Subject: A small flying boat for our dealers

We build radio-controlled boats and aircraft and sell them through some thirty model shops. Their customers fly from ponds and keep asking for an aircraft that lives on the water and comes ready built. Please design us a radio-controlled delta-wing flying boat. We expect to sell about 100 a year.

It must go into a car ready to fly, within 1,100 x 950 x 300 mm, and weigh no more than 650 g in the air. It should run for 0.13 h, about eight minutes, at a mean 150 W. The supply is the 11.1 V, 2.2 Ah pack that our dealers stock: 105 x 34 x 25 mm, 178 g, with an XT60 plug. Our six-channel 2.4 GHz receiver is 32 x 22 x 11 mm and takes servo plugs at 2.54 mm pitch. The pilot needs throttle, roll, pitch and yaw, and must be able to steer on the water.

It should leave calm water within 15 m and stand 5 g pull-ups and 3 g flat landings. At rest it must stay upright in a 5 m/s side wind, and keep its electrics dry in ripples 50 mm from trough to crest. It must still float with the hull flooded. Expect fresh water, spray everywhere, and 5 to 35 °C.

Owners change packs on the bank, without tools. A dealer must be able to change the motor with hand tools and without cutting a glued joint.

Our aim is 180 euros a boat for parts and labour, without pack and radio.

We have a lathe, a small mill, routers, a laser, sheet cutters, filament and resin printers, a laminating bench and a paint booth. Outside firms do our moulding, casting, sheet metal, wire bending and anodising, and we buy from the usual hobby and fastener wholesalers.

The designer's answer:

## What the pond asks of 650 g

I size everything at the full 650 g, a weight of 6.4 N.

- Pull-up at 5 g: 32 N of lift, 16 N on each half wing.
- Landing at 3 g: 19 N under the hull, ahead of the step.
- Side wind: 5 m/s on about 0.07 m² of side gives some 1.3 N, 80 mm up, so 0.1 N m of heel.
- Top speed: a 102 mm pitch propeller at 19,000 rpm cannot pass 32 m/s. The air pressure there is 0.6 kPa.

## Keeping the propeller dry

The propeller is 152 mm across, and its place decides the layout.

| Motor position | At this size | Verdict |
|---|---|---|
| In the nose | Nose centre is 51 mm above the keel, so the blades reach 25 mm below it | Loses |
| Pylon amidships | Over a 100 mm deck with 20 mm clearance, the shaft sits 196 mm up; a fin is still needed | Loses |
| Nacelle on the fin | Shaft 168 mm up, behind the deck; the fin is also the pylon | Chosen |

The blade tips clear the plywood at the fin's foot by about 29 mm.

## Pitch control under a high thrust line

The shaft is about 100 mm above the balance point, so 7 N of thrust pushes the nose down with 0.7 N m. Elevons, 200 mm behind the balance point, would need 3.5 N of download. An elevator on the nacelle, 406 mm behind, needs 1.7 N and stands in the slipstream. I take the elevator and leave plain ailerons on the wing.

## Standing upright at rest

A hull that resists 0.1 N m at 5° of heel by beam alone would be about 160 mm wide. I keep 100 mm and hang a float under each wing tip. One float holds 36 ml, which lifts 0.35 N at 366 mm, or 0.13 N m.

The step is 10 mm deep and 540 mm behind the nose. I estimate the balance point at 521 to 533 mm, just ahead of it, so the boat can rotate on the step.

## One foam for nearly everything

| Construction | At 100 a year | Verdict |
|---|---|---|
| Moulded foam | A 5,000 euro tool adds 50 euros to each boat in the first year | Takes 28% of the cost aim |
| Balsa | Half as thick, 1.55 l at 130 kg/m³: 200 g, and it must be sealed | About 100 g heavier; over 650 g |
| Polystyrene sheet, 33 kg/m³ | About 3.1 l: 102 g, no moulds | Chosen |

Most panels are 6 mm. The nacelle's curved sides are 3 mm.

Foam cannot carry the wing's bending. A 5 x 4 mm carbon tube and a 5 x 1 mm carbon strip on edge do, together 28.5 mm⁴. With 16 N acting 100 mm outside the hull, the stress is 1,600 x 2.5 / 28.5 = 140 MPa, far below the 1,000 MPa or so that pultruded carbon stands. Both lie in grooves in the underside, so the wing is routed in one set-up.

| Pieces | Material | Process and what it asks |
|---|---|---|
| Wing, fin cheeks, floats | foam | Routed; windows and pockets have rounded corners |
| Ailerons, elevator, rudder | foam | Routed, hinge edge bevelled at 45° |
| Fore bottom, hull sides, deck, hatch, sill, nacelle sides | foam | Cut flat, curved over forms; gentle radii |
| Aft bottom, bulkheads, wedges behind the servo holders, fin core and nose, nacelle floor, stabiliser, upper fin | foam | Cut from flat sheet; the stabiliser is then slit and bevelled on the router |
| Nose block | foam | Routed from two directions |
| Planing skin | glass cloth | Laid in epoxy on the fore bottom |
| Battery tray, hatch spine, fin doubler, nacelle liners | 1.5 mm plywood | Laser-cut, varnished |
| Winglets, scoop, servo holders | PETG | Filament-printed |
| Motor mount | ASA | Filament-printed; softens near 95 °C, the motor's base is estimated at 65 °C, to be measured |
| Pushrods | stainless spring steel | Bent wire |
| Horns; lead grommet | PET; EPDM | Cut from sheet |

## Four axes and their torque

I load each surface with the full 0.6 kPa, acting at mid-chord. The servos are 9 g units with 0.15 N m at stall after their gears, on 14 mm arms.

| Axis | Needs | Has |
|---|---|---|
| Aileron, each | 0.10 N m | 0.15 at stall |
| Elevator | 0.16 N m | 0.21 at stall |
| Rudder | 0.10 N m | 0.21 at stall |
| Propeller | 0.08 N m | 0.09 rated |

A servo holds only about a third of its stall torque for long, so full throw at top speed is for moments.

Polyester tape is the hinge. The aileron rods span 250 mm from eye to eye. Bare 1.5 mm wire would buckle at 7 N, and the servo pushes 10.7 N. A carbon sleeve raises that to about 37 N.

The propeller needs 0.05 x 1.2 x 317³ x 0.152⁵ = 155 W at the shaft and pulls about 7 N. A 2212 outrunner drives it directly, and its two ball bearings take the pull. The printed mount passes it through plywood liners into the nacelle.

The most heavily loaded foam in the tail is the core's arm over the rudder. Full elevator puts 8 N on it at 83 mm. The bare arm would see 0.8 MPa. With only the stabiliser glued on as a flange it would see about 0.35 MPa, against roughly 0.4 MPa for the foam. That is too thin a margin where a break costs all pitch control in flight. So two 5 x 1 mm carbon strips, 80 mm long, lie in slits through the arm, 21 mm apart. They take the bending as 32 N of push and pull, 6 MPa in the carbon. The foam is left with shear: 8 / (6 x 21) = 0.06 MPa in the arm, and 0.1 MPa where the last 32 mm of each strip is anchored ahead of it, against roughly 0.2 MPa. The arm must pass a test under this load before release.

## Leads, spray and bought parts

Motor, propeller, servos, a 30 A waterproof controller, connectors and carbon are hobby stock. The controller fills its own opening in the deck, with its fins in the air under a scoop. Three motor leads and two servo extensions climb a 16 x 6 mm channel inside the fin. Motor plugs meet in the nacelle, behind a rubber grommet.

The pack lies in a window of the wing and slides 40 mm, which moves the balance by 40 x 178 / 570 = 12 mm. The hatch hooks under the deck in front, and magnets hold it aft. Full suction is about 10 N. About half of that falls on the magnets. Two pairs would hold about 6 N, which is a small margin, and a hatch that lifts off flies into the propeller behind it. So four pairs hold it, with about 12 N, and they must pass a test before release.

## Building and mending

1. Spars, tray and bulkheads go into the wing; the slotted hull sides slide over it.
2. The fin core gets its two carbon strips. The fin is laminated round its servo and leads, then glued in; nacelle and tail follow.
3. The motor on its mount slides into the nacelle and takes four screws.
4. Deck, controller and receiver go in; the motor leads are plugged in from below and the receiver's leads from above before the bottoms close the hull.
5. Ailerons, rudder, rods, winglets, floats, propeller, pack and hatch come last.

## Check against the brief

| Target | Verdict |
|---|---|
| 1,100 x 950 x 300 mm | Met: 981 x 832 x 263 mm |
| 650 g | Estimated 570 g; to be weighed |
| 0.13 h at 150 W, 11.1 V | Met: 19.5 Wh of the pack's 24.4 Wh |
| Dealers' pack and receiver | Met: both fit under the hatch, the pack in a 145 x 40 mm window with at least 1.8 mm over it, the receiver with 6.5 mm |
| Throttle, roll, pitch, yaw | Servo and motor torques suffice, full throw at top speed only for moments; the core's arm is to be tested there |
| Steering on water | To be tested; the rudder reaches down to the hull's bottom |
| Off the water in 15 m | To be tested; about 5 m if 4 N of thrust is left after drag |
| 5 g pull-up | Spars 140 MPa; foam and joints to be tested |
| 3 g landing | To be tested |
| 5 m/s side wind | 0.13 N m against 0.1; to be tested afloat |
| 50 mm ripples | To be tested; lowest opening about 28 mm above still water at 570 g, less at 650 g, crests at 25; it needs a rubber boot |
| Floats when flooded | Met: wing and ailerons alone displace 1.3 l, and 650 g needs 0.65 l |
| Spray, 5 to 35 °C | To be tested; the servos' output shafts must first get seals, which aren't in the model yet |
| Pack change without tools | Met: hatch, strap and plug |
| Motor change | Met: four screws free the mount, four more the motor, and its leads have three plugs |
| 100 a year | Not shown: no moulds to wait for, but two boats a week depend on the hours each takes, still to be worked out |
| 180 euros | Not costed; one sheet foam, no moulds and hobby-stock drives serve it, but parts and labour must be added up before release |

These weak spots stay open:

- The mass depends on getting the light foam, so each delivery must be weighed.
- The rudder's servo opening is the lowest, and its boot has yet to be drawn.
- The tail servos sit in silicone and are slow to change. If the dealers object, they need screwed holders.
- There is no fuse, since it would cut the radio with the motor. That leaves a short in the pack's leads unguarded; I have to ask the client whether to give the radio its own supply and fuse the motor's.

design.py (build123d, millimetres) builds the pieces and their assembly, and ends with product, the parts list, where each made piece names the folder of its shop programs. Part 1 of 3:

FILE: design.py
"""Radio-controlled delta-wing flying boat of 6 mm sheet foam. The nose is at x = 0 and points to +x; +y is the left wing."""
import math
from build123d import *


# ---- Stock
SHEET = 6
THIN_SHEET = 3  # the same foam, for the nacelle's curved sides
PLY = 1.5
GLUE = 0.1  # play in slots and grooves, which epoxy fills
CLOTH = 0.1  # glass cloth on the planing bottom
TAPE_W, TAPE_T = 19, 0.05  # hinge tape
AILERON_TAPE_Y, ELEVATOR_TAPE_L, RUDDER_TAPE_S = (66, 304), 330, (3, 97)
HINGE_GAP = 1  # the tape bends over this length
BEVEL = 5.5  # 45 degrees, on the face away from the tape
END_GAP = 1.2  # beside a control surface
POCKET_R, WINDOW_R = 3.5, 1.25  # corners that the router's large and small cutters leave

# ---- Hull lines: each leg is a straight (length) or an arc (radius, degrees; + turns left)
CROWN_X, CROWN_Z, DECK_R, DECK_BOW = -280, 100.5, 900, 15.2
DECK_LEGS = [(DECK_R, DECK_BOW + 5.5), 132, (600, 2.3), 150]
DECK_END_X = -667
STEP_X = -540
BOTTOM_LEGS = [90, (3800, 3.5), 8, (900, 10.7)]
HALF_BEAM, BEAM_X, BOW_R, BOW_ANGLE = 50, -268, 1100, 12
PLAN_LEGS = [(BOW_R, BOW_ANGLE), 22, (2400, 6.8), 203]
STEP_H, AFT_RISE, STERN_X = 10, 4.6, -835  # the step and the rise of the afterbody
SIDE_X, AFT_SIDE_END_X = (-45.7, -776), -621  # the hull's sides stand between bottom and deck, from the nose block to the fin's cheeks
NOSE_Z, NOSE_TIP_H, NOSE_TIP_R = 51.5, 3, 3
BULKHEAD_X, BULKHEAD_HOLE, BULKHEAD_HOLE_Z = -261, 20, 31
AFT_BULKHEAD_X, LIMBER_HOLE, ARCH_W, ARCH_Z = -640, 26, 20, 37  # leads and bilge water pass both hidden bulkheads at the floor
TAB_W, TAB_SLOT, FORWARD_TAB_Y, STEP_TAB_Y = 12, 13.8, 30, 20  # the bulkheads' tabs clear the round corners of their slots in the wing
DRAIN_X, DRAIN_D = -56, 8  # in the left side: stood on its nose, the hull empties here
BUNG_GRIP, BUNG_L, BUNG_HEAD = 0.3, 8, (13, 1.5)
HATCH_FRONT_X = -263
HATCH_BACK_X, HATCH_INSET, HATCH_R = -490, 12, 8  # its edges follow the hull's sides
HATCH_GAP, SEAL_T, SEAL_H = 1.4, 2, 4  # the seam squeezes a sponge strip on the hatch's edge by 30%
SILL_INSET, SILL_END_X = 16, -502  # the hatch lies on it; it leaves 16 for a finger on each side of the battery
SILL_X, SILL_Y = (-452, -474), 19  # its opening narrows between the servo holders, over the receiver's plugs
MAGNET_D, MAGNET_H, MAGNET_X, MAGNET_Y = 4, 2, -482, (-21, -13.5, 13.5, 21)  # the four pairs hold with about 12 N
SPINE_W, TONGUE_L, TONGUE_W, TONGUE_LAP = 16, 36, 50, 16  # plywood under the hatch, from end to end
RIBBON_W, RIBBON_T, RIBBON_UNDER, RIBBON_FREE = 12, 0.3, 30, 20  # the hatch's pull tab, glued under the spine

# ---- Wing
WING_TOP = 61
WING_Z = WING_TOP - SHEET
HALF_SPAN = 375
STRAKE = (-396, 107)
SHOULDER_X = -274  # the strake comes out of the hull's side here, and the side's slot ends on it
TIP_LE_X, TIP_TE_X, ROOT_TE_X = -668, -752, -777
AILERON_X, AILERON_Y = -728.5, (51, 307.5)
AILERON_UP, AILERON_DOWN = 30, 17  # 22 and 13 mm at the root
SPAR_X, SPAR_L, SPAR_D, SPAR_BORE = -682, 730, 5, 4
FRONT_SPAR_X, FRONT_SPAR_L = -516, 430  # a carbon strip on edge, like the tail's stiffener
BAY_X, BAY_W = (-273, -418), 40  # the battery lies in this window, whose front end stops it; it can be set 40 along it
TRAY_LAP, TRAY_HOLE = (5.5, 8), 22  # its floor laps under the wing, at the ends and at the sides
WELL_X, WELL_W = (-578, -612), 24  # the motor's leads go down through it
LEAD_HOLE_X, LEAD_HOLE = -490, 16  # the tail servos' leads come up through it
FLOAT_DEPTH, FLOAT_X, FLOAT_KEEL_X, FLOAT_HEEL_H = 23, (-670, -757), (-718, -783), 2
FLOAT_W, TENON_X, TENON_L = 18, -739, 10  # solid, with a tenon in the wing
WINGLET_R, WINGLET_CANT = 36, 68
WINGLET_TIP = (416, 98.5)  # y and z at which its point is blunted
# along the winglet: distance from the root, leading edge, trailing edge, thickness, length of the rounded nose
WINGLET_ROWS = [(0, -668, -752, 6, 3), (10, -666, -749, 5, 5), (21, -667, -747, 4.2, 6), (32, -673, -747, 3.6, 6), (43, -689, -749, 3, 6), (52, -711, -751, 2.6, 5), (58, -730, -752, 2.2, 4), (63, -747, -753, 2, 2)]
WINGLET_ROOM = [(2, -671, -749, 4, 3), (10, -671, -744, 3.2, 5), (21, -673, -741, 2.4, 6), (32, -679, -741, 1.8, 6), (43, -695, -743, 1.2, 6)]  # its hollow leaves walls of 0.9
KEY_X, KEY_L, KEY_DEPTH = -708, 36, 9  # the winglet's tongue
KEY_T, TIP_POCKET = 4, 4.3  # tongue and tenon lie in pockets of the wing's underside

# ---- Fin and rudder
FIN_LE_X, FIN_SWEEP, FIN_CHAMFER = -707, 41, 5
FIN_HALF = 1.5 * SHEET
RUDDER_FOOT, RUDDER_RAKE = (-837, 40), 19
RUDDER_HEEL, RUDDER_TOP_Z, RUDDER_TE_RAKE, RUDDER_THROW = (-906, 42), 137, 10.5, 30
FIN_NOSE, CHANNEL_W = 7, 16  # a strip is the leading edge of the middle layer; the wire channel lies between it and the core
PLUG_ROOM_Z = (70, 94)  # in the core, for the rudder servo's plug and spare lead
LEAD_ROOM, LEAD_POCKET = 2.5, (5, 2.2)  # ahead of the tail servos' cases, for their leads: a notch in the core, and a blind pocket inside the left cheek
RISER_X, RISER_W = (-44, -68), 15  # the channel's mouth in the nacelle's floor
RUDDER_HORN_S, RUDDER_ROD_L, ARM_SLOT = 65, 52, 24  # up the hinge, well above the water; ahead of it; the arm's room
DOUBLER_X, DOUBLER_HALF = (-701, -775), (17, 28)
UPPER_FIN = [(-808, None), (-889, 263), (-950, 262), (-932, None)]

# ---- Nacelle and tail: x and z count from the middle of the motor's seat, along the thrust line
MOTOR_AT, DOWN_THRUST = (-731, 0, 168), 1.5
NACELLE_HALF, NACELLE_TAPER_X, NACELLE_R, NACELLE_TAPER = 18.3, -49, 284, 17
FLOOR_Z, STAB_TOP = -37, 2.3
STAB_ROOT_X, STAB_TIP_X, STAB_HALF = -85, -174, 167
ELEVATOR_X, ELEVATOR_TIP_X, ELEVATOR_ROOT_X, ELEVATOR_THROW = -202, -233, -250, 20
CORE_TAB, FIN_TAB = (-92, -122), (-134, -164)
STIFFENER_X, STIFFENER_L, STIFFENER_H, STIFFENER_T = -191, 300, 5, 1
ARM_STRIP_X, ARM_STRIP_L, ARM_STRIP_Z = -147, 80, (-8, -29)  # the same carbon strip, twice in the core's arm over the rudder; it ends behind the elevator's servo
MOUNT_T, MOUNT_HOLE, MOUNT_WINDOW, MOUNT_WINDOW_Z = 3, 7, 10, -24.5
GROMMET, GROMMET_T, GROMMET_HOLE, GROMMET_PITCH, GROMMET_Z = 14, 1, 2.8, 3.8, -25.8  # behind the window: it grips the motor's leads and keeps spray out of the fin
COWL_L, COWL_WALL = 40, 1.6
KEY_HOLE = 3.4  # lets a hex key through the cowl to the motor's upper screws
HEAD_ROOM = (3, 21)  # under the cowl, for the heads of the motor's lower screws
CHEEK_L, CHEEK_T, CHEEK_PLAY, CHEEK_RIB = 26, 1.6, 0.15, (6.5, 6)  # the mount's cheeks slide into the nacelle; a rib on each takes two screws
MOUNT_SCREW_X, MOUNT_SCREW_Z = (-10, -23), -15
LINER_L, LINER_HOLE, HEAD_HOLE = 42, 2.2, 5  # plywood inside the nacelle's sides carries the mount; the screws' heads sink through the foam
ELEVATOR_SERVO_X, ELEVATOR_SERVO_Y = -86, 9

# ---- Printed fittings
SCOOP_X, SCOOP_L, SCOOP_WALL = -532, 54, 1
SCOOP_MOUTH, SCOOP_TAIL = (16, 10.5), (15, 3.5)  # half width and height
SCOOP_SLOT, SCOOP_SLOT_X, SCOOP_SLOT_Y = (11, 2.5), -36, 4
DUCT_X, DUCT_W = (-7, -49), 20  # the controller's fins stand in the scoop here; air and spray leave by the slots and the open tail
AILERON_SERVO_X, HOLDER_Y = -478, 42
HOLDER_L, HOLDER_H, HOLDER_DEPTH, HOLDER_RIM, HOLDER_PLAY = 36, 16, 15, 2, 0.3
LEAD_GROOVE, LEAD_NOTCH = 1.4, 5  # the servo's lead slides in along the groove and leaves by the notch
PILOT_D, PILOT_DEPTH = 1.6, 7

# ---- Linkages
HORN_T, HORN_H, HORN_TAB, HORN_EYE = 1.5, 14, (11, 24), 3.2
ROD_D, ROD_HOLE, ROD_R, ROD_PIN, ROD_TAIL = 1.5, 1.7, 3, 2, 3  # spring wire: the bends' inside radius is 1.5 diameters
ROD_JOG = ROD_PIN / 2 + ROD_R
SLEEVE_D, SLEEVE_BORE, SLEEVE_L = 2.5, 1.7, 230  # carbon tube over the ailerons' long rods: they buckle at about 37 N, and a servo gives 11
ROD_SPARE = 7  # past the stopper, for setting the surface level
STOPPER_D, STOPPER_PIN, STOPPER_PLAY, GRUB_L = 5, 2, 0.15, 3
CLIP_GROOVE, CLIP_D, CLIP_T = 1.5, 4, 0.4  # DIN 6799
STOPPER_SEAT, STOPPER_TOP = ROD_JOG - HORN_T / 2 - STOPPER_PLAY, -ROD_D / 2 - GRUB_L  # from the rod's axis
CLIP_SEAT = STOPPER_SEAT + HORN_T + 2 * STOPPER_PLAY

# ---- Micro servo, 9 g
SERVO_L, SERVO_W, SERVO_EARS, SERVO_EAR_T, SERVO_HOLES, SERVO_HOLE = 22.8, 12.2, 32.3, 2.5, 27.8, 2
SERVO_UP, SERVO_DOWN, SERVO_AXIS = 6.8, 15.9, 6.1
SERVO_BOSS, SERVO_BOSS_H, SERVO_GEAR, SPLINE_D, SPLINE_H, SPLINE_TEETH = 11.6, 4, 5.6, 4.8, 3, 21
SERVO_STALL, SERVO_SPEED, SERVO_TURN = 0.15, 500, 90  # N m, degrees a second, degrees each way
ARM_REACH, ARM_T, ARM_R = 17.5, 1.5, 14
SERVO_MID = SERVO_AXIS - SERVO_L / 2
SERVO_TOP = SERVO_UP + SERVO_BOSS_H
ARM_TOP = SERVO_TOP + SPLINE_H + 1.2
ARM_MID = ARM_TOP - ARM_T / 2
SERVO_LEAD_Z, LEAD_D = 4 - SERVO_DOWN, 1.1

# ---- Motor 2212 and propeller 6 x 4
BELL_D, MOTOR_H, MOTOR_BASE_D, MOTOR_BASE_T = 27.9, 25, 25.6, 3.5
MOTOR_CROSS, MOTOR_TURN = (16, 19), 45
STATOR_D, STATOR_H, MOTOR_TUBE, MOTOR_SHAFT, STUD_D, STUD_L, PROP_SEAT = 22, 12, 8.8, 3.2, 5, 16, 12
PROP_D, PROP_PITCH, PROP_POSE, HUB_D, HUB_H, WASHER_T = 152, 102, 0, 13, 7, 1
BLADE_ROWS = [(5, 6.5, 3), (14, 10, 2.4), (28, 15, 1.9), (44, 15, 1.5), (60, 11.5, 1.1), (71, 7, 0.8), (PROP_D / 2, 2.5, 0.5)]  # radius, chord, thickness

# ---- Electrics
BATTERY, BATTERY_X = (105, 34, 25), -328
ESC, ESC_R, ESC_LEAD_Z = (48, 24, 11), 2, 2.5  # potted; bedded in the deck with its aluminium lid flush, it closes its own opening
ESC_FINS, ESC_FIN, ESC_FIN_X, ESC_FIN_PITCH = 6, (30, 1, 3), 4, 3.4
RECEIVER, RECEIVER_X = (32, 22, 11), -436  # under the hatch, its plugs aft
PLUG, PIN_PITCH, PLUG_IN = (14, 2.5, 7.8), 2.54, 6  # servo plugs at 2.54 mm pitch
SOCKET, SOCKET_IN = (18, 4, 9.4), 10  # of the tail servos' extension leads
RUDDER_SOCKET_AT, ELEVATOR_SOCKET_AT = (-779, 0, 83), (-64, 11, -25)  # their mouths: in the fin, and in the nacelle
XT60, XT60_AT, XT60_PITCH = (16, 15.6, 8), (-402, -4, 74), 7.2  # in the middle of the hatch's opening; its leads let it be lifted clear of the deck
BULLET_D, BULLET_L, BULLET_PITCH, BULLET_SLEEVE = 3.5, 7, 5.2, 4.7
BULLET_AT = (-23, -27)  # where the motor's plugs meet their sockets, behind the mount
POWER_D, PHASE_D, AERIAL_L = 3.4, 3, 31  # 14 and 16 AWG silicone wire
BATTERY_STRIP, BATTERY_PATCH, SMALL_PAD, PAD_T = (70, 25), (20, 25), (28, 18), 1  # the patch keeps the pack from sliding, and peels off by hand
STRAP_W, STRAP_T, STRAP_SLOT = 12, 1.2, 3


def sin(a):
    return math.sin(math.radians(a))


def cos(a):
    return math.cos(math.radians(a))


def tan(a):
    return math.tan(math.radians(a))


def ahead(p, heading, distance):
    return (p[0] + distance * cos(heading), p[1] + distance * sin(heading))


class Course:
    """A fair line of straights and tangent arcs."""

    def __init__(self, start, heading, legs):
        self.start, self.heading = start, heading
        self.legs = [(math.radians(abs(leg[1])) * leg[0], leg[1]) if isinstance(leg, tuple) else (leg, 0) for leg in legs]
        self.knots = [sum(run for run, _ in self.legs[:k]) for k in range(len(legs) + 1)]
        self.length = self.knots[-1]

    def at(self, s, left=0):
        """Point and heading s along the line and so far to its left; past its ends it runs on straight."""
        p, heading = ahead(self.start, self.heading, min(s, 0)), self.heading
        for (run, turn), knot in zip(self.legs, self.knots):
            part = min(max(s - knot, 0), run)
            angle = turn * part / run
            p = ahead(p, heading + angle / 2, 2 * run / math.radians(turn) * sin(angle / 2) if turn else part)
            heading += angle
        return ahead(ahead(p, heading, max(s - self.length, 0)), heading + 90, left), heading

    def where(self, x, left=0):
        """How far along the line station x lies."""
        s = self.length / 2
        for _ in range(12):
            p, heading = self.at(s, left)
            s += (x - p[0]) / cos(heading)
        return s

    def value(self, x, left=0):
        return self.at(self.where(x, left), left)[0][1]

    def draw(self, s0, s1, left=0):
        stops = [s0, *(k for k in self.knots if s0 + 0.01 < k < s1 - 0.01), s1]
        edges = []
        for a, b in zip(stops, stops[1:]):
            (p, first), (m, _), (q, last) = (self.at(s, left) for s in (a, (a + b) / 2, b))
            edges.append(Edge.make_three_point_arc(p, m, q) if abs(last - first) > 0.01 else Edge.make_line(p, q))
        return edges

    def band(self, s0, s1, near, far):
        """The strip between two parallels of the line, with square ends."""
        ends = [Edge.make_line(self.at(s, near)[0], self.at(s, far)[0]) for s in (s0, s1)]
        return Face(Wire(self.draw(s0, s1, near) + self.draw(s0, s1, far) + ends))

    def seat(self, x, left=0):
        """A place on a side-view line: x forward along it, z up from it."""
        (px, pz), heading = self.at(self.where(x), left)
        return Location((px, 0, pz), (0, -(heading if cos(heading) > 0 else heading - 180), 0))

    def wall(self, x, z):
        """A place on a line seen from above: x forward along it, y up, z inboard."""
        p, heading = self.at(self.where(x))
        return Plane((*p, z), ahead((0, 0), heading, -1), ahead((0, 0), heading + 90, 1))


DECK = Course((CROWN_X + DECK_R * sin(DECK_BOW), CROWN_Z - DECK_R * (1 - cos(DECK_BOW))), 180 - DECK_BOW, DECK_LEGS)  # top face; left is down
BOTTOM = Course((STEP_X, CLOTH), 0, BOTTOM_LEGS)  # underside; left is up
AFT_BOTTOM = Course((STEP_X, STEP_H), 180 - AFT_RISE, [(STEP_X - STERN_X) / cos(AFT_RISE)])  # underside; left is down
PLAN = Course((BEAM_X + BOW_R * sin(BOW_ANGLE), HALF_BEAM - BOW_R * (1 - cos(BOW_ANGLE))), 180 - BOW_ANGLE, PLAN_LEGS)  # left side; left is inboard
NACELLE_PLAN = Course((-MOUNT_T, NACELLE_HALF), 180, [-MOUNT_T - NACELLE_TAPER_X, (NACELLE_R, NACELLE_TAPER)])
WINGLET_PATH = Course((HALF_SPAN, WING_Z + SHEET / 2), 0, [(WINGLET_R, WINGLET_CANT)])

# ---- Places
NACELLE = Location(MOTOR_AT, (0, DOWN_THRUST, 0))
UPRIGHT = Location(Plane.XZ)  # a side-view sheet: its z runs to the right wing
ACROSS = Location(Plane.YZ)  # a bulkhead: its z runs forward
RUDDER_UP = Vector(-sin(RUDDER_RAKE), 0, cos(RUDDER_RAKE))
RUDDER_AHEAD = Vector(cos(RUDDER_RAKE), 0, sin(RUDDER_RAKE))
RUDDER_HINGE = Vector(RUDDER_FOOT[0], -SHEET / 2, RUDDER_FOOT[1])
RUDDER_EYE = RUDDER_HINGE + RUDDER_UP * RUDDER_HORN_S
AILERON_SERVO_Z = WING_TOP + HOLDER_H / 2
HOLDER_X = [AILERON_SERVO_X + SERVO_MID + k * HOLDER_L / 2 for k in (1, -1)]
AILERON_HORN_Y = HOLDER_Y + ARM_MID + 2 * ROD_JOG
ELEVATOR_HORN_Y = -(ELEVATOR_SERVO_Y + ARM_MID + 2 * ROD_JOG)
ELEVATOR_SERVO_Z = FLOOR_Z + SHEET + SERVO_W / 2
FLOOR_TOP, STAB_UNDER = FLOOR_Z + SHEET, STAB_TOP - SHEET
LINER_Y = NACELLE_HALF - THIN_SHEET
BAY_MID = sum(BAY_X) / 2
THRUST = NACELLE * Location(Plane.YZ)  # z forward along the propeller shaft
MOTOR = THRUST * Rot(0, 0, MOTOR_TURN)
MOTOR_HOLES, MOUNT_HOLES = ([ahead((0, 0), turn + 90 * k, MOTOR_CROSS[k % 2] / 2) for k in range(4)] for turn in (0, MOTOR_TURN))


def point(place, *p):
    return (place * Pos(*p)).position


def way(place, *d):
    return point(place, *d) - place.position


def on_nacelle(x, z):
    """A point of the nacelle in the side view."""
    p = point(NACELLE, x, 0, z)
    return (p.X, p.Z)


def meet(p, heading, q, other):
    """Where two lines cross."""
    return ahead(p, heading, ((q[0] - p[0]) * sin(other) - (q[1] - p[1]) * cos(other)) / sin(other - heading))


def both_sides(half):
    return [*half, *((x, -y) for x, y in reversed(half) if y)]


def trailing_x(y):
    return ROOT_TE_X + (TIP_TE_X - ROOT_TE_X) * y / HALF_SPAN


FIN_ROOT = (FIN_LE_X, WING_TOP)
FIN_LE, HINGE_LINE = 90 + FIN_SWEEP, 90 + RUDDER_RAKE
FIN_TE = ahead(RUDDER_FOOT, RUDDER_RAKE, HINGE_GAP / 2)
FLOOR_LINE = (on_nacelle(0, FLOOR_Z), -DOWN_THRUST)
FIN_HEAD = meet(FIN_ROOT, FIN_LE, *FLOOR_LINE)
KEEL_LINE = AFT_BOTTOM.at(0, -SHEET)

# Servos: z along the output, x toward the lead's end of the case
RIGHT_SERVO = Location(Plane((AILERON_SERVO_X, -HOLDER_Y, AILERON_SERVO_Z), (1, 0, 0), (0, -1, 0)))
LEFT_SERVO = Location(Plane((AILERON_SERVO_X, HOLDER_Y, AILERON_SERVO_Z), (1, 0, 0), (0, 1, 0)))
ELEVATOR_SERVO = NACELLE * Location(Plane((ELEVATOR_SERVO_X, -ELEVATOR_SERVO_Y, ELEVATOR_SERVO_Z), (1, 0, 0), (0, -1, 0)))
RUDDER_SERVO = Location(Plane(RUDDER_EYE + RUDDER_AHEAD * RUDDER_ROD_L + Vector(0, SERVO_W / 2, 0) - RUDDER_UP * (ARM_MID + 2 * ROD_JOG), RUDDER_AHEAD, RUDDER_UP))
ARMS = [RIGHT_SERVO, LEFT_SERVO * Rot(0, 0, 180), ELEVATOR_SERVO, RUDDER_SERVO]
# Horns: origin on the face over the hinge line, x forward, y out of the face
HORNS = [
    Location(Plane((AILERON_X, -AILERON_HORN_Y, WING_TOP), (1, 0, 0), (0, -1, 0))),
    Location(Plane((AILERON_X, AILERON_HORN_Y, WING_TOP), (1, 0, 0), (0, -1, 0))),
    NACELLE * Location(Plane((ELEVATOR_X, ELEVATOR_HORN_Y, STAB_TOP - SHEET), (1, 0, 0), (0, 1, 0))),
    Location(Plane(RUDDER_EYE + Vector(0, SHEET, 0), RUDDER_AHEAD, RUDDER_UP)),
]
ARM_EYES = [point(arm, 0, ARM_R, ARM_MID) for arm in ARMS]
HORN_EYES = [point(horn, 0, HORN_H, 0) for horn in HORNS]


def rod_place(k):
    """Origin in the servo arm's eye, x toward the horn, y along the servo's output."""
    out, reach = way(ARMS[k], 0, 0, 1), HORN_EYES[k] - ARM_EYES[k]
    along = reach - out * reach.dot(out)
    return Location(Plane(ARM_EYES[k], along, along.cross(out))), along.length


RODS, ROD_LENGTHS = zip(*map(rod_place, range(4)))
STOPPERS = [rod * Pos(length, ROD_JOG, 0) * Rot(-90, 0, 0) for rod, length in zip(RODS, ROD_LENGTHS)]


# ---- Hull
def hull_plan():
    """The hull seen from above, out to the stern post."""
    tail = PLAN.length + (PLAN.at(PLAN.length)[0][1] - FIN_HALF) / -sin(PLAN.at(PLAN.length)[1])
    with BuildSketch() as plan:
        with BuildLine():
            add(PLAN.draw(0, tail))
            Polyline(PLAN.at(tail)[0], (STERN_X - SHEET, FIN_HALF), (STERN_X - SHEET, 0), (PLAN.start[0], 0), PLAN.start)
        make_face()
        mirror(about=Plane.XZ)
    return plan.sketch


def inner_plan(inset):
    """The middle of the hull seen from above, so far inside its sides."""
    ends = [PLAN.where(x) for x in (BULKHEAD_X + SHEET, STEP_X)]
    front, back = (PLAN.at(s, inset)[0] for s in ends)
    with BuildSketch() as plan:
        with BuildLine():
            add(PLAN.draw(*ends, inset))
            Polyline(back, (back[0], 0), (front[0], 0), front)
        make_face()
        mirror(about=Plane.XZ)
    return plan.sketch


def curved(course, s0, s1, near, far, plan):
    """A sheet that follows a side-view line, cut to an outline seen from above."""
    with BuildPart() as sheet:
        with BuildSketch(Plane.XZ):
            add(course.band(s0, s1, near, far))
        extrude(amount=2 * HALF_BEAM, both=True)
        extrude(plan, amount=2 * CROWN_Z, both=True, mode=Mode.INTERSECT)
    return sheet.part


def hatch_panel(gap, near, far):
    """Its ends stand square to the deck."""
    blank = curved(DECK, DECK.where(HATCH_FRONT_X) - gap, DECK.where(HATCH_BACK_X) + gap, near, far, inner_plan(HATCH_INSET - gap))
    with BuildPart() as panel:
        add(blank)
        corners = [e for e in panel.edges() if abs(e.length - (far - near)) < 0.01 and not BEAM_X > e.center().X > MAGNET_X]
        fillet(corners, HATCH_R + gap)
    return panel.part


def slab(x0, x1, y0, y1, near=SHEET - 1, far=2 * SHEET + 1):
    """A strip under the deck between two stations, square to it at its ends."""
    with BuildPart() as part:
        with BuildSketch(Plane.XZ.offset(-y1)):
            add(DECK.band(DECK.where(x0), DECK.where(x1), near, far))
        extrude(amount=y1 - y0)
    return part.part


def deck_blank():
    panel, opening = curved(DECK, 0, DECK.where(DECK_END_X), 0, SHEET, hull_plan()), hatch_panel(HATCH_GAP, -1, SHEET + 1)
    with BuildPart() as deck:
        add(panel)
        add(opening, mode=Mode.SUBTRACT)
        with BuildSketch(Plane(DECK.seat(SCOOP_X))):  # the speed controller fills it
            with Locations((-SCOOP_L / 2, 0)):
                RectangleRounded(ESC[0] + 2 * GLUE, ESC[1] + 2 * GLUE, ESC_R + GLUE)
        extrude(amount=-SHEET - 1, mode=Mode.SUBTRACT)
    return deck.part


def make_deck():
    blank = deck_blank()
    with BuildPart() as deck:
        add(blank)
        split(bisect_by=Plane.XY.offset(WING_TOP))  # the tail is bevelled to lie on the wing
    return deck.part


def sill_blank():
    """Open at the front, where the hatch's tongue goes under the deck."""
    front, holder = DECK.where(HATCH_FRONT_X), HOLDER_Y - SERVO_DOWN - 0.5
    panel = curved(DECK, front, DECK.where(SILL_END_X), SHEET, 2 * SHEET, inner_plan(SHEET))
    openings = [curved(DECK, front - 1, DECK.where(SILL_X[0]), SHEET - 1, 2 * SHEET + 1, inner_plan(SILL_INSET)), slab(SILL_X[0] + 1, SILL_X[1], -SILL_Y, SILL_Y),
                slab(SILL_X[1] + 1, HATCH_BACK_X - HATCH_GAP, -SPINE_W / 2 - 1, SPINE_W / 2 + 1),
                slab(HOLDER_X[0] + 0.5, SILL_END_X - 1, holder, HALF_BEAM), slab(HOLDER_X[0] + 0.5, SILL_END_X - 1, -HALF_BEAM, -holder)]
    with BuildPart() as sill:
        add(panel)
        add(openings, mode=Mode.SUBTRACT)
    return sill.part


def hatch_blank():
    return hatch_panel(0, 0, SHEET)


def with_magnet_pockets(blank):
    """The magnets lie flush in the faces where hatch and sill meet."""
    with BuildPart() as panel:
        add(blank)
        with Locations(DECK.seat(MAGNET_X, SHEET)):
            with Locations(*((0, y) for y in MAGNET_Y)):
                Cylinder(MAGNET_D / 2 + GLUE, 2 * MAGNET_H, mode=Mode.SUBTRACT)
    return panel.part


def make_hatch_sill():
    return with_magnet_pockets(sill_blank())


def make_hatch():
    return with_magnet_pockets(hatch_blank())


def make_hatch_spine():
    """It stiffens the hatch; its wide front end is the tongue."""
    tip = HATCH_FRONT_X + TONGUE_LAP
    strips = [slab(tip, end, -width / 2, width / 2, SHEET, SHEET + PLY) for end, width in [(HATCH_BACK_X, SPINE_W), (tip - TONGUE_L, TONGUE_W)]]
    with BuildPart() as spine:
        add(strips)
        fillet([e for e in spine.edges() if abs(e.length - PLY) < 0.01 and abs(e.center().Y) > SPINE_W], 4)
    return spine.part


def make_hatch_seal():
    """Drawn at its free thickness."""
    outer, inner = hatch_panel(SEAL_T, (SHEET - SEAL_H) / 2, (SHEET + SEAL_H) / 2), hatch_blank()
    with BuildPart() as seal:
        add(outer)
        add(inner, mode=Mode.SUBTRACT)
    return seal.part


def make_hatch_tab():
    """From under the spine, up the hatch's aft edge, and aft along the deck."""
    low, t = -SHEET - PLY, RIBBON_T
    with BuildPart() as tab:
        with BuildSketch(Plane.XZ):
            Polygon((RIBBON_UNDER, low), (0, low), (0, t), (-RIBBON_FREE, t), (-RIBBON_FREE, 0), (-t, 0), (-t, low - t), (RIBBON_UNDER, low - t), align=None)
        extrude(amount=RIBBON_W / 2, both=True)
    return tab.part


def make_fore_bottom():
    return curved(BOTTOM, 0, BOTTOM.length, 0, SHEET, hull_plan())


def make_bottom_cloth():
    return curved(BOTTOM, 0, BOTTOM.length, 0, -CLOTH, hull_plan())


def make_aft_bottom():
    """Lies flat: x counts from the step along its underside."""
    plan = hull_plan()
    with BuildPart() as bottom:
        with BuildSketch():
            with Locations((-STEP_X, 0)):
                add(plan)
            Rectangle(STEP_X - STERN_X, 2 * HALF_BEAM, align=(Align.MAX, Align.CENTER), mode=Mode.INTERSECT)
        extrude(amount=SHEET)
    return bottom.part


AFT_BOTTOM_AT = AFT_BOTTOM.seat(STEP_X) * Pos(-SHEET * tan(AFT_RISE), 0, 0)


def nose_profile():
    (top, down), (low, up) = DECK.at(0), BOTTOM.at(BOTTOM.length)
    tip = [(0, NOSE_Z + k * NOSE_TIP_H / 2) for k in (1, -1)]
    with BuildSketch() as profile:
        with BuildLine():
            TangentArc(top, tip[0], tangent=ahead((0, 0), down, -1))
            Line(*tip)
            TangentArc(low, tip[1], tangent=ahead((0, 0), up, 1))
            Polyline(low, BOTTOM.at(BOTTOM.length, SHEET)[0], DECK.at(0, SHEET)[0], top)
        make_face()
    return profile.sketch


def nose_plan():
    back = PLAN.where(DECK.start[0] - SHEET)
    with BuildSketch() as plan:
        with BuildLine():
            add(PLAN.draw(0, back))
            TangentArc(PLAN.start, (0, 0), tangent=ahead((0, 0), PLAN.heading, -1))
            Line(PLAN.at(back)[0], (PLAN.at(back)[0][0], 0))
            mirror(about=Plane.XZ)
        make_face()
        fillet(plan.vertices().sort_by(Axis.X)[-1], NOSE_TIP_R)
    return plan.sketch


def make_nose_block():
    profile, plan = nose_profile(), nose_plan()
    with BuildPart() as nose:
        with BuildSketch(Plane.XZ):
            add(profile)
        extrude(amount=HALF_BEAM, both=True)
        extrude(plan, amount=CROWN_Z, dir=(0, 0, 1), mode=Mode.INTERSECT)
    return nose.part


def bulkhead(half, foot, tabs_y, hole, hole_z, arch=False):
    """Stands from foot to the wing's underside, between the sides; its tabs go through the wing."""
    with BuildPart() as wall:
        with BuildSketch():
            with Locations((0, foot)):
                Rectangle(2 * half, WING_Z - foot, align=(Align.CENTER, Align.MIN))
            with Locations(*((y, WING_Z + SHEET / 2) for y in tabs_y)):
                Rectangle(TAB_W, SHEET)
            with Locations((0, hole_z)):
                Circle(hole / 2, mode=Mode.SUBTRACT)
                if arch:
                    Rectangle(hole, hole_z, align=(Align.CENTER, Align.MAX), mode=Mode.SUBTRACT)
        extrude(amount=SHEET)
    return wall.part


def make_forward_bulkhead():
    return bulkhead(PLAN.value(BULKHEAD_X, SHEET), BOTTOM.value(BULKHEAD_X, SHEET), (-FORWARD_TAB_Y, FORWARD_TAB_Y), BULKHEAD_HOLE, BULKHEAD_HOLE_Z)


def make_step_bulkhead():
    return bulkhead(PLAN.value(STEP_X, SHEET), CLOTH + SHEET, (-STEP_TAB_Y, STEP_TAB_Y), LIMBER_HOLE, STEP_H + SHEET + LIMBER_HOLE / 2)


def make_aft_bulkhead():
    return bulkhead(PLAN.value(AFT_BULKHEAD_X, SHEET), AFT_BOTTOM.value(AFT_BULKHEAD_X, -SHEET), (0,), ARCH_W, ARCH_Z, arch=True)


def standing(course, x0, x1, z0, z1, near=-1, far=SHEET + 1):
    """A length of wall along a line seen from above, square to it at its ends."""
    with BuildPart() as wall:
        with BuildSketch(Plane.XY.offset(z0)):
            add(course.band(course.where(x0), course.where(x1), near, far))
        extrude(amount=z1 - z0)
    return wall.part


def hull_side(left):
    """The wing lies in its slot. Its upper part ends on the servo holder, and its foot has the step."""
    bow, stern = SIDE_X
    wall = standing(PLAN, bow, stern, 0, CROWN_Z, 0, SHEET)
    cuts = [standing(PLAN, SHOULDER_X, stern - 1, WING_Z, WING_TOP + GLUE), standing(PLAN, HOLDER_X[0] + GLUE, stern - 1, WING_Z, CROWN_Z),
            standing(PLAN, STEP_X, stern - 1, 0, WING_Z).split(Plane(AFT_BOTTOM.seat(STEP_X, -SHEET)), Keep.BOTTOM)]
    deck_end, heel = DECK.where(STEP_X), BOTTOM.where(stern - 1)
    with BuildPart() as side:
        add(wall)
        with BuildSketch(Plane.XZ):
            with BuildLine():
                add(DECK.draw(-SHEET, deck_end, SHEET))
                add(BOTTOM.draw(heel, BOTTOM.length + SHEET, SHEET))
                Line(DECK.at(-SHEET, SHEET)[0], BOTTOM.at(BOTTOM.length + SHEET, SHEET)[0])
                Polyline(DECK.at(deck_end, SHEET)[0], (stern - 1, WING_TOP), BOTTOM.at(heel, SHEET)[0])
            make_face()
        extrude(amount=2 * HALF_BEAM, both=True, mode=Mode.INTERSECT)
        add(cuts, mode=Mode.SUBTRACT)
        fillet(side.edges().filter_by_position(Axis.X, stern - 1, stern + 1).sort_by(Axis.Z)[-1], WINDOW_R)  # it lies in the corner of the fin's cheek
        if left:
            with Locations(PLAN.wall(DRAIN_X, NOSE_Z)):
                Hole(DRAIN_D / 2, SHEET + 1)
        else:
            mirror(about=Plane.XZ, mode=Mode.REPLACE)
    return side.part


def make_left_hull_side():
    return hull_side(True)


def make_right_hull_side():
    return hull_side(False)


AFT_SIDE_FRONT, AFT_SIDE_BACK = (Vector(x, PLAN.value(x), WING_TOP) for x in (HOLDER_X[1] - 0.7, AFT_SIDE_END_X))
LEFT_AFT_SIDE = Location(Plane(AFT_SIDE_FRONT, AFT_SIDE_FRONT - AFT_SIDE_BACK, (AFT_SIDE_FRONT - AFT_SIDE_BACK).cross(Vector(0, 0, 1))))
RIGHT_AFT_SIDE = Rot(180, 0, 0) * Pos(0, 0, -2 * WING_TOP) * LEFT_AFT_SIDE * Pos(0, 0, SHEET) * Rot(180, 0, 0)


def make_aft_side():
    """The wedge between wing and deck, behind the servo holder."""
    chord = AFT_SIDE_FRONT - AFT_SIDE_BACK
    stations = [AFT_SIDE_FRONT.X, DECK.at(DECK.knots[3], SHEET)[0][0], AFT_SIDE_BACK.X]
    with BuildPart() as side:
        with BuildSketch():
            Polygon((0, 0), *(((x - stations[0]) * chord.length / chord.X, DECK.value(x, SHEET) - WING_TOP) for x in stations), (-chord.length, 0), align=None)
        extrude(amount=SHEET)
    return side.part


def make_drain_bung():
    """Its head lies on z = 0."""
    with BuildPart() as bung:
        Cylinder((DRAIN_D + BUNG_GRIP) / 2, BUNG_L, align=(Align.CENTER, Align.CENTER, Align.MIN))
        chamfer(bung.edges().group_by(Axis.Z)[-1], 1)
        Cylinder(BUNG_HEAD[0] / 2, BUNG_HEAD[1], align=(Align.CENTER, Align.CENTER, Align.MAX))
        fillet(bung.edges().group_by(Axis.Z)[0], 1)
    return bung.part


def make_battery_tray():
    """The strap runs through its slots; its holes drain the bay and air the bilge."""
    length = BAY_X[0] - BAY_X[1]
    with BuildPart() as tray:
        with BuildSketch():
            RectangleRounded(length + 2 * TRAY_LAP[0], BAY_W + 2 * TRAY_LAP[1], 4)
            with GridLocations(0, BATTERY[1] + STRAP_SLOT, 1, 2):
                SlotCenterToCenter(STRAP_W, STRAP_SLOT, mode=Mode.SUBTRACT)
            with GridLocations((length + BATTERY_STRIP[0]) / 2, 0, 2, 1):
                Circle(TRAY_HOLE / 2, mode=Mode.SUBTRACT)
        extrude(amount=PLY)
    return tray.part


# ---- Wing
def wing_plan():
    inner, outer = AILERON_Y
    hinge, nose, relief = AILERON_X + HINGE_GAP / 2, PLAN.value(BULKHEAD_X, SHEET), WINDOW_R * cos(45)
    with BuildSketch() as plan:
        Polygon(*both_sides([(BULKHEAD_X, nose), (SHOULDER_X, nose), (SHOULDER_X, HALF_BEAM), STRAKE, (TIP_LE_X, HALF_SPAN), (TIP_TE_X, HALF_SPAN), (trailing_x(outer), outer), (hinge, outer), (hinge, inner),
                             (trailing_x(inner), inner), (trailing_x(FIN_HALF), FIN_HALF), (FIN_LE_X, FIN_HALF)]), align=None)
        with Locations(*((SHOULDER_X + relief - GLUE, k * (nose + relief - GLUE)) for k in (1, -1))):  # clears the corner of the side's slot
            Circle(WINDOW_R, mode=Mode.SUBTRACT)
        with Locations((BULKHEAD_X, FORWARD_TAB_Y), (BULKHEAD_X, -FORWARD_TAB_Y)):
            RectangleRounded(2 * (SHEET + GLUE), TAB_SLOT, WINDOW_R, mode=Mode.SUBTRACT)
    return plan.sketch


def wing_openings():
    """The battery's bay and the ways of the leads."""
    with BuildSketch() as openings:
        for (front, back), width in [(BAY_X, BAY_W), (WELL_X, WELL_W)]:
            with Locations(((front + back) / 2, 0)):
                RectangleRounded(front - back, width, POCKET_R)
        with Locations((LEAD_HOLE_X, 0)):
            Circle(LEAD_HOLE / 2)
    return openings.sketch


def tab_slots():
    with BuildSketch() as slots:
        with Locations(*((x + SHEET / 2, y) for x, y in [(STEP_X, STEP_TAB_Y), (STEP_X, -STEP_TAB_Y), (AFT_BULKHEAD_X, 0)])):
            RectangleRounded(SHEET + 2 * GLUE, TAB_SLOT, WINDOW_R)
    return slots.sketch


def tip_pockets():
    """For the winglets' tongues and the floats' tenons."""
    with BuildSketch() as pockets:
        for x, length, reach in [(KEY_X, KEY_L + 0.4, KEY_DEPTH + 0.5), (TENON_X, TENON_L + 2 * POCKET_R, FLOAT_W + GLUE)]:
            with Locations((x, HALF_SPAN), (x, -HALF_SPAN)):
                RectangleRounded(length, 2 * reach, WINDOW_R)
    return pockets.sketch


def groove(x, length, width):
    """Across a panel's underside, for a carbon tube or strip."""
    with BuildSketch() as slot:
        with Locations((x, 0)):
            SlotCenterToCenter(length, width + 2 * GLUE, rotation=90)
    return slot.sketch


def make_wing():
    plan, openings = wing_plan(), [wing_openings(), tab_slots()]
    pockets = [(groove(SPAR_X, SPAR_L, SPAR_D), SPAR_D), (groove(FRONT_SPAR_X, FRONT_SPAR_L, STIFFENER_T), STIFFENER_H), (tip_pockets(), TIP_POCKET)]
    with BuildPart() as wing:
        with BuildSketch():
            add(plan)
            add(openings, mode=Mode.SUBTRACT)
        extrude(amount=SHEET)
        for outline, depth in pockets:
            extrude(outline, amount=depth, mode=Mode.SUBTRACT)
    return wing.part


def bevel(x, aft, length):
    """The wedge that is taken off the underside of a hinged edge at x."""
    with BuildPart() as wedge:
        with BuildSketch(Plane.XZ):
            Polygon((x, BEVEL), (x, 0), (x - BEVEL if aft else x + BEVEL, 0), align=None)
        extrude(amount=length, both=True)
    return wedge.part


def horn_slot(x, y):
    """x: the hinge line."""
    with BuildSketch() as slot:
        with Locations((x - sum(HORN_TAB) / 2, y)):
            SlotCenterToCenter(HORN_TAB[1] - HORN_TAB[0], HORN_T + 0.1)
    return slot.sketch


def aileron(side):
    inner, outer, edge = AILERON_Y[0] + END_GAP, AILERON_Y[1] - END_GAP, AILERON_X - HINGE_GAP / 2
    slot, wedge = horn_slot(AILERON_X, AILERON_HORN_Y), bevel(edge, True, HALF_SPAN)
    with BuildPart() as panel:
        with BuildSketch():
            Polygon((edge, inner), (edge, outer), (trailing_x(outer), outer), (trailing_x(inner), inner), align=None)
            add(slot, mode=Mode.SUBTRACT)
        extrude(amount=SHEET)
        add(wedge, mode=Mode.SUBTRACT)
        if side < 0:
            mirror(about=Plane.XZ, mode=Mode.REPLACE)
    return panel.part


def make_left_aileron():
    return aileron(1)


def make_right_aileron():
    return aileron(-1)


def make_tip_float():
    """Side view; y = 0 is the wing's underside."""
    toe, heel = FLOAT_KEEL_X
    with BuildPart() as tip:
        with BuildSketch() as side:
            with BuildLine():
                Polyline((FLOAT_X[0], 0), (FLOAT_X[1], 0), (heel, FLOAT_HEEL_H - FLOAT_DEPTH), (heel, -FLOAT_DEPTH), (toe, -FLOAT_DEPTH))
                TangentArc((toe, -FLOAT_DEPTH), (FLOAT_X[0], 0), tangent=(1, 0))
            make_face()
            with Locations((TENON_X, 0)):
                Rectangle(TENON_L, 2 * KEY_T)
            fillet([v for v in side.vertices() if abs(v.Y) < 0.01 and abs(v.X - TENON_X) < TENON_L], POCKET_R)
        extrude(amount=FLOAT_W)
    return tip.part


def winglet_sections(rows):
    sections = []
    for s, front, back, thick, nose in rows:
        (y, z), heading = WINGLET_PATH.at(s)
        half, tail = thick / 2, back - front
        with BuildSketch(Plane((front, y, z), (1, 0, 0), (0, cos(heading), sin(heading)))) as section:
            with BuildLine():
                Spline((-nose, half), (0, 0), (-nose, -half), tangents=[(1, 0), (0, -1), (-1, 0)])
                Polyline((-nose, -half), (tail + nose, -half), (tail, -half / 2), (tail, half / 2), (tail + nose, half), (-nose, half))
            make_face()
        sections.append(section.sketch.face())
    return sections


def winglet(side):
    outer, inner = winglet_sections(WINGLET_ROWS), winglet_sections(WINGLET_ROOM)
    with BuildPart() as tip:
        loft(outer)
        loft(inner, mode=Mode.SUBTRACT)
        with Locations((KEY_X, 0)):
            Box(HALF_SPAN, 2 * WINGLET_TIP[0], 2 * WINGLET_TIP[1], mode=Mode.INTERSECT)
        with BuildSketch(Plane.XY.offset(WING_Z + TIP_POCKET - GLUE - KEY_T)):
            with Locations((KEY_X, HALF_SPAN - KEY_DEPTH)):
                RectangleRounded(KEY_L, KEY_DEPTH + 1.6, 1.5, align=(Align.CENTER, Align.MIN))
        extrude(amount=KEY_T)
        if side < 0:
            mirror(about=Plane.XZ, mode=Mode.REPLACE)
    return tip.part


def make_left_winglet():
    return winglet(1)


def make_right_winglet():
    return winglet(-1)


def make_fin_doubler():
    nose = FIN_LE_X + 0.2
    with BuildPart() as doubler:
        with BuildSketch():
            Polygon(*both_sides(list(zip(DOUBLER_X, DOUBLER_HALF))), align=None)
            Polygon(*both_sides([(nose, FIN_HALF - FIN_CHAMFER + 0.1), (nose - FIN_CHAMFER / cos(FIN_SWEEP), FIN_HALF + 0.1), (STERN_X, FIN_HALF + 0.1)]), align=None, mode=Mode.SUBTRACT)
        extrude(amount=PLY)
    return doubler.part


# ---- Fin and tail; the fin's sheets are drawn in the side view
def servo_window(play, radius=0):
    """The rudder servo's room, as the side view shows it."""
    flat = Location((RUDDER_SERVO.position.X, RUDDER_SERVO.position.Z), RUDDER_RAKE)
    with BuildSketch() as window:
        with Locations(flat):
            with Locations((SERVO_MID, (SERVO_TOP - SERVO_DOWN) / 2)):
                Rectangle(SERVO_L + 2 * play, SERVO_TOP + SERVO_DOWN + 2 * play)
            with Locations((SERVO_MID, SERVO_EAR_T / 2)):
                Rectangle(SERVO_EARS + 1.5, SERVO_EAR_T + 2)
            with Locations((0, ARM_MID)):
                Rectangle(ARM_SLOT, 2 * (ARM_MID - SERVO_TOP) + 2)
        if radius:
            fillet(window.vertices(), radius)
    return window.sketch


CHANNEL_FRONT, CHANNEL_MID, CHANNEL_BACK = ((ahead(FIN_ROOT, FIN_LE + 90, FIN_NOSE + k * CHANNEL_W / 2), FIN_LE) for k in range(3))
RUDDER_LEAD = point(RUDDER_SERVO, SERVO_AXIS, 0, SERVO_LEAD_Z)


def make_fin_core():
    """Its front edge is the back of the wire channel. It stands on the keel between the hull's sides, and carries the stabiliser."""
    shoulder, under = RUDDER_TOP_Z + 2, (on_nacelle(0, STAB_UNDER), -DOWN_THRUST)
    knee, window = meet(*CHANNEL_BACK, on_nacelle(0, FLOOR_TOP), -DOWN_THRUST), servo_window(GLUE)
    low, high = (meet(*CHANNEL_MID, (0, z), 0) for z in PLUG_ROOM_Z)
    with BuildPart() as core:
        with BuildSketch():
            Polygon(meet(FIN_TE, HINGE_LINE, *KEEL_LINE), meet(*CHANNEL_BACK, *KEEL_LINE), knee, meet(knee, 90 - DOWN_THRUST, *under),
                    on_nacelle(CORE_TAB[0], STAB_UNDER), on_nacelle(CORE_TAB[0], STAB_TOP), on_nacelle(CORE_TAB[1], STAB_TOP), on_nacelle(CORE_TAB[1], STAB_UNDER),
                    on_nacelle(ELEVATOR_X + BEVEL + 1, STAB_UNDER), meet(RUDDER_HEEL, 90 + RUDDER_TE_RAKE, (0, shoulder), 0), meet(FIN_TE, HINGE_LINE, (0, shoulder), 0), align=None)
            add(window, mode=Mode.SUBTRACT)
            Polygon(low, high, *(meet((RUDDER_LEAD.X - 1, RUDDER_LEAD.Z), HINGE_LINE, end, 0) for end in (high, low)), align=None, mode=Mode.SUBTRACT)
            with Locations(Location(on_nacelle(ELEVATOR_SERVO_X + SERVO_MID, ELEVATOR_SERVO_Z), -DOWN_THRUST)):
                Rectangle(SERVO_L + 2 * GLUE, SERVO_W + 2 * GLUE, mode=Mode.SUBTRACT)
                with Locations((SERVO_L / 2, 0)):
                    Rectangle(2 * LEAD_ROOM, LEAD_NOTCH, mode=Mode.SUBTRACT)
            with Locations(*(Location(on_nacelle(ARM_STRIP_X, z), -DOWN_THRUST) for z in ARM_STRIP_Z)):
                Rectangle(ARM_STRIP_L + 2 * GLUE, STIFFENER_T + 2 * GLUE, mode=Mode.SUBTRACT)
        extrude(amount=SHEET)
    return core.part


def make_fin_nose():
    with BuildPart() as nose:
        with BuildSketch():
            Polygon((FIN_LE_X, WING_Z), FIN_ROOT, FIN_HEAD, meet(*CHANNEL_FRONT, *FLOOR_LINE), meet(*CHANNEL_FRONT, (0, WING_Z), 0), align=None)
        extrude(amount=SHEET)
    return nose.part


def cheek_outline(left):
    """Under the wing, the hull's side lies in its notch and butts on it."""
    window, corner = servo_window(0.4, WINDOW_R), (SIDE_X[1], WING_Z)
    with BuildSketch() as outline:
        Polygon(meet(FIN_TE, HINGE_LINE, *KEEL_LINE), meet(corner, 90, *KEEL_LINE), corner, (FIN_LE_X, WING_Z), FIN_ROOT, FIN_HEAD, meet(FIN_TE, HINGE_LINE, *FLOOR_LINE), align=None)
        fillet(outline.vertices().sort_by_distance(corner)[0], WINDOW_R)
        if left:
            add(window, mode=Mode.SUBTRACT)
    return outline.sketch


def lead_pocket():
    """Lets the rudder servo's lead turn into the plug's room in the core."""
    with BuildSketch() as pocket:
        with Locations(Location((RUDDER_LEAD.X, RUDDER_LEAD.Z), RUDDER_RAKE)):
            RectangleRounded(2 * LEAD_POCKET[0], LEAD_NOTCH, WINDOW_R)
    return pocket.sketch

def fin_cheek(left):
    """The face that looks outward has the chamfer."""
    outer_z, inward = (0, 1) if left else (SHEET, -1)
    outline, pocket = cheek_outline(left), lead_pocket()
    with BuildPart() as cheek:
        extrude(outline, amount=SHEET, dir=(0, 0, 1))
        with BuildSketch(Plane((*FIN_ROOT, outer_z), (cos(FIN_SWEEP), sin(FIN_SWEEP), 0), (sin(FIN_SWEEP), -cos(FIN_SWEEP), 0))):
            Polygon((0, 0), (-FIN_CHAMFER, 0), (0, inward * FIN_CHAMFER), align=None)
        extrude(amount=2 * CROWN_Z, both=True, mode=Mode.SUBTRACT)
        if left:
            with BuildSketch(Plane.XY.offset(SHEET)):
                add(pocket)
            extrude(amount=-LEAD_POCKET[1], mode=Mode.SUBTRACT)
    return cheek.part


def make_right_fin_cheek():
    return fin_cheek(False)


def make_left_fin_cheek():
    return fin_cheek(True)


def make_rudder():
    """Lies flat like an aileron: x forward from the hinge line, y up along it, the taped face on top."""
    local = Location(RUDDER_FOOT, RUDDER_RAKE).inverse()
    edge = ahead(RUDDER_FOOT, RUDDER_RAKE, -HINGE_GAP / 2)
    corners = [meet(edge, HINGE_LINE, RUDDER_HEEL, -AFT_RISE), meet(edge, HINGE_LINE, (0, RUDDER_TOP_Z), 0), meet(RUDDER_HEEL, 90 + RUDDER_TE_RAKE, (0, RUDDER_TOP_Z), 0), RUDDER_HEEL]
    corners = [point(local, *p) for p in corners]
    slot, wedge = horn_slot(0, RUDDER_HORN_S), bevel(-HINGE_GAP / 2, True, HALF_SPAN)
    with BuildPart() as rudder:
        with BuildSketch():
            Polygon(*corners, align=None)
            add(slot, mode=Mode.SUBTRACT)
        extrude(amount=SHEET)
        add(wedge, mode=Mode.SUBTRACT)
    return rudder.part


RUDDER_AT = Location(Plane(RUDDER_HINGE + Vector(0, SHEET, 0), RUDDER_AHEAD, (0, -1, 0)))


NACELLE_END = NACELLE_PLAN.at(NACELLE_PLAN.length)[0]


def make_nacelle_floor():
    front, back = RISER_X
    with BuildPart() as floor:
        with BuildSketch():
            with BuildLine():
                add(NACELLE_PLAN.draw(0, NACELLE_PLAN.length))
                Polyline(NACELLE_END, (NACELLE_END[0], SHEET / 2), (back, SHEET / 2), (back, RISER_W / 2), (front, RISER_W / 2), (front, 0))
                Line(NACELLE_PLAN.start, (-MOUNT_T, 0))
                mirror(about=Plane.XZ)
            make_face()
        extrude(amount=SHEET)
    return floor.part


def nacelle_side(left):
    """It stands between floor and stabiliser; the elevator's servo looks out of the right one."""
    wall = standing(NACELLE_PLAN, -MOUNT_T, NACELLE_END[0], FLOOR_TOP, STAB_UNDER, 0, THIN_SHEET)
    middle = ELEVATOR_SERVO_X + SERVO_MID
    notch = standing(NACELLE_PLAN, middle + SERVO_EARS / 2, middle - SERVO_EARS / 2 - 1, FLOOR_Z, FLOOR_TOP + SERVO_W + 0.4)
    with BuildPart() as side:
        add(wall)
        with Locations(*(NACELLE_PLAN.wall(x, MOUNT_SCREW_Z) for x in MOUNT_SCREW_X)):
            Hole(HEAD_HOLE / 2, SHEET)
        if not left:
            add(notch, mode=Mode.SUBTRACT)
            mirror(about=Plane.XZ, mode=Mode.REPLACE)
    return side.part


def make_left_nacelle_side():
    return nacelle_side(True)


def make_right_nacelle_side():
    return nacelle_side(False)


def make_nacelle_liner():
    """Side view, in the nacelle's coordinates."""
    with BuildPart() as liner:
        with BuildSketch():
            with Locations((-MOUNT_T, FLOOR_TOP)):
                Rectangle(LINER_L, STAB_UNDER - FLOOR_TOP, align=(Align.MAX, Align.MIN))
            with Locations(*((x, MOUNT_SCREW_Z) for x in MOUNT_SCREW_X)):
                Circle(LINER_HOLE / 2, mode=Mode.SUBTRACT)
        extrude(amount=PLY)
    return liner.part


def stabiliser_blank():
    """Its tongue roofs the nacelle; the fin's core and the upper fin have their tabs in it."""
    with BuildPart() as blank:
        with BuildSketch():
            Polygon(*both_sides([(-MOUNT_T, NACELLE_HALF), (STAB_ROOT_X, NACELLE_HALF), (STAB_TIP_X, STAB_HALF), (ELEVATOR_X + HINGE_GAP / 2, STAB_HALF)]), align=None)
            for front, back in (CORE_TAB, FIN_TAB):
                with Locations(((front + back) / 2, 0)):
                    Rectangle(front - back + 2 * GLUE, SHEET, mode=Mode.SUBTRACT)
            with Locations((-MOUNT_T, 0)):
                Rectangle(2 * HEAD_ROOM[0], HEAD_ROOM[1], mode=Mode.SUBTRACT)
        extrude(amount=SHEET)
    return blank.part


def make_stabiliser():
    blank, slit, wedge = stabiliser_blank(), groove(STIFFENER_X, STIFFENER_L, STIFFENER_T), bevel(ELEVATOR_X + HINGE_GAP / 2, False, HALF_SPAN)
    with BuildPart() as stabiliser:
        add(blank)
        extrude(slit, amount=STIFFENER_H, mode=Mode.SUBTRACT)
        add(wedge, mode=Mode.SUBTRACT)
    return stabiliser.part


def make_elevator():
    edge = ELEVATOR_X - HINGE_GAP / 2
    slot, wedge = horn_slot(ELEVATOR_X, ELEVATOR_HORN_Y), bevel(edge, True, HALF_SPAN)
    with BuildPart() as elevator:
        with BuildSketch():
            Polygon(*both_sides([(edge, STAB_HALF), (ELEVATOR_TIP_X, STAB_HALF), (ELEVATOR_ROOT_X, 0)]), align=None)
            add(slot, mode=Mode.SUBTRACT)
        extrude(amount=SHEET)
        add(wedge, mode=Mode.SUBTRACT)
    return elevator.part


def make_upper_fin():
    root = (on_nacelle(0, STAB_TOP), -DOWN_THRUST)
    tab = [on_nacelle(FIN_TAB[1], STAB_TOP), on_nacelle(FIN_TAB[1], STAB_UNDER), on_nacelle(FIN_TAB[0], STAB_UNDER), on_nacelle(FIN_TAB[0], STAB_TOP)]
    with BuildPart() as fin:
        with BuildSketch():
            Polygon(*((x, z) if z else meet((x, 0), 90, *root) for x, z in UPPER_FIN), *tab, align=None)
        extrude(amount=SHEET)
    return fin.part


# ---- Printed fittings
def cowl(inset):
    with BuildPart() as dome:
        with BuildSketch(Plane.XY):
            with Locations((-MOUNT_T, 0)):
                Ellipse(COWL_L - inset, NACELLE_HALF - inset)
                Rectangle(COWL_L, NACELLE_HALF, align=(Align.MAX, Align.MIN), mode=Mode.INTERSECT)
        revolve(axis=Axis((0, 0, 0), (1, 0, 0)), revolution_arc=180)
        split(bisect_by=Plane.XY.offset(STAB_TOP))
    return dome.part


def make_motor_mount():
    outer, room = cowl(0.05), cowl(COWL_WALL)
    with BuildPart() as mount:
        with BuildSketch(Plane.YZ):
            Circle(NACELLE_HALF)
            Rectangle(2 * NACELLE_HALF, -FLOOR_Z, align=(Align.CENTER, Align.MAX))
            Circle(MOUNT_HOLE / 2, mode=Mode.SUBTRACT)
            with Locations(*MOUNT_HOLES):  # the 2212 motor's four M3
                Circle(1.7, mode=Mode.SUBTRACT)
            with Locations((0, MOUNT_WINDOW_Z)):
                Rectangle(MOUNT_WINDOW, MOUNT_WINDOW, mode=Mode.SUBTRACT)
        extrude(amount=-MOUNT_T)
        add(outer)
        add(room, mode=Mode.SUBTRACT)
        with BuildSketch(Plane.YZ.offset(-COWL_L / 2)):
            with Locations(*MOUNT_HOLES[:2]):
                Circle(KEY_HOLE / 2)
        extrude(amount=-COWL_L, mode=Mode.SUBTRACT)
        with BuildSketch(Plane.YZ.offset(-MOUNT_T)):  # the cheeks
            with Locations((LINER_Y - PLY - GLUE, (FLOOR_TOP + STAB_UNDER) / 2)):
                Rectangle(CHEEK_T, STAB_UNDER - FLOOR_TOP - 2 * CHEEK_PLAY, align=(Align.MAX, Align.CENTER))
            with Locations((LINER_Y - PLY - GLUE, MOUNT_SCREW_Z)):
                Rectangle(*CHEEK_RIB, align=(Align.MAX, Align.CENTER))
            mirror(about=Plane.YZ)
        extrude(amount=-CHEEK_L)
        ends = mount.edges().filter_by_position(Axis.X, -MOUNT_T - CHEEK_L - 0.01, -MOUNT_T - CHEEK_L + 0.01).filter_by(Axis.Z)
        chamfer(ends.sort_by(SortBy.LENGTH)[-2:], 0.6)
        with BuildSketch(Plane.XZ):
            with Locations(*((x, MOUNT_SCREW_Z) for x in MOUNT_SCREW_X)):
                Circle(PILOT_D / 2)
        extrude(amount=NACELLE_HALF, both=True, mode=Mode.SUBTRACT)
    return mount.part


def make_grommet():
    """Seen from ahead, in the nacelle's coordinates; the motor's plugs are pushed through its holes."""
    with BuildPart() as grommet:
        with BuildSketch():
            with Locations((0, FLOOR_TOP + CHEEK_PLAY)):
                RectangleRounded(GROMMET, GROMMET, 1, align=(Align.CENTER, Align.MIN))
            with Locations((0, GROMMET_Z)):
                with GridLocations(GROMMET_PITCH, 0, 3, 1):
                    Circle(GROMMET_HOLE / 2, mode=Mode.SUBTRACT)
        extrude(amount=GROMMET_T)
    return grommet.part


def scoop_body(inset):
    """Half an ellipse that sinks toward the tail."""
    with BuildPart() as hood:
        for x, (half, high) in [(0, SCOOP_MOUTH), (-SCOOP_L, SCOOP_TAIL)]:
            with BuildSketch(Plane.YZ.offset(x)):
                Ellipse(half - inset, high - inset)
        loft(ruled=True)
        split(bisect_by=Plane.XY.offset(inset))
    return hood.part


def make_scoop():
    outer, room = scoop_body(0), scoop_body(SCOOP_WALL)
    with BuildPart() as scoop:
        add(outer)
        add(room, mode=Mode.SUBTRACT)
        with BuildSketch():  # pointed aft, so that it prints without support
            Polygon(*both_sides([(DUCT_X[0], DUCT_W / 2), (DUCT_X[1] + DUCT_W / 2, DUCT_W / 2), (DUCT_X[1], 0)]), align=None)
        extrude(amount=SCOOP_WALL, mode=Mode.SUBTRACT)
        with BuildSketch(Plane.XY.offset(SCOOP_WALL)):
            with Locations((SCOOP_SLOT_X, SCOOP_SLOT_Y), (SCOOP_SLOT_X, -SCOOP_SLOT_Y)):
                SlotOverall(*SCOOP_SLOT)
        extrude(amount=SCOOP_MOUTH[1], mode=Mode.SUBTRACT)
    return scoop.part
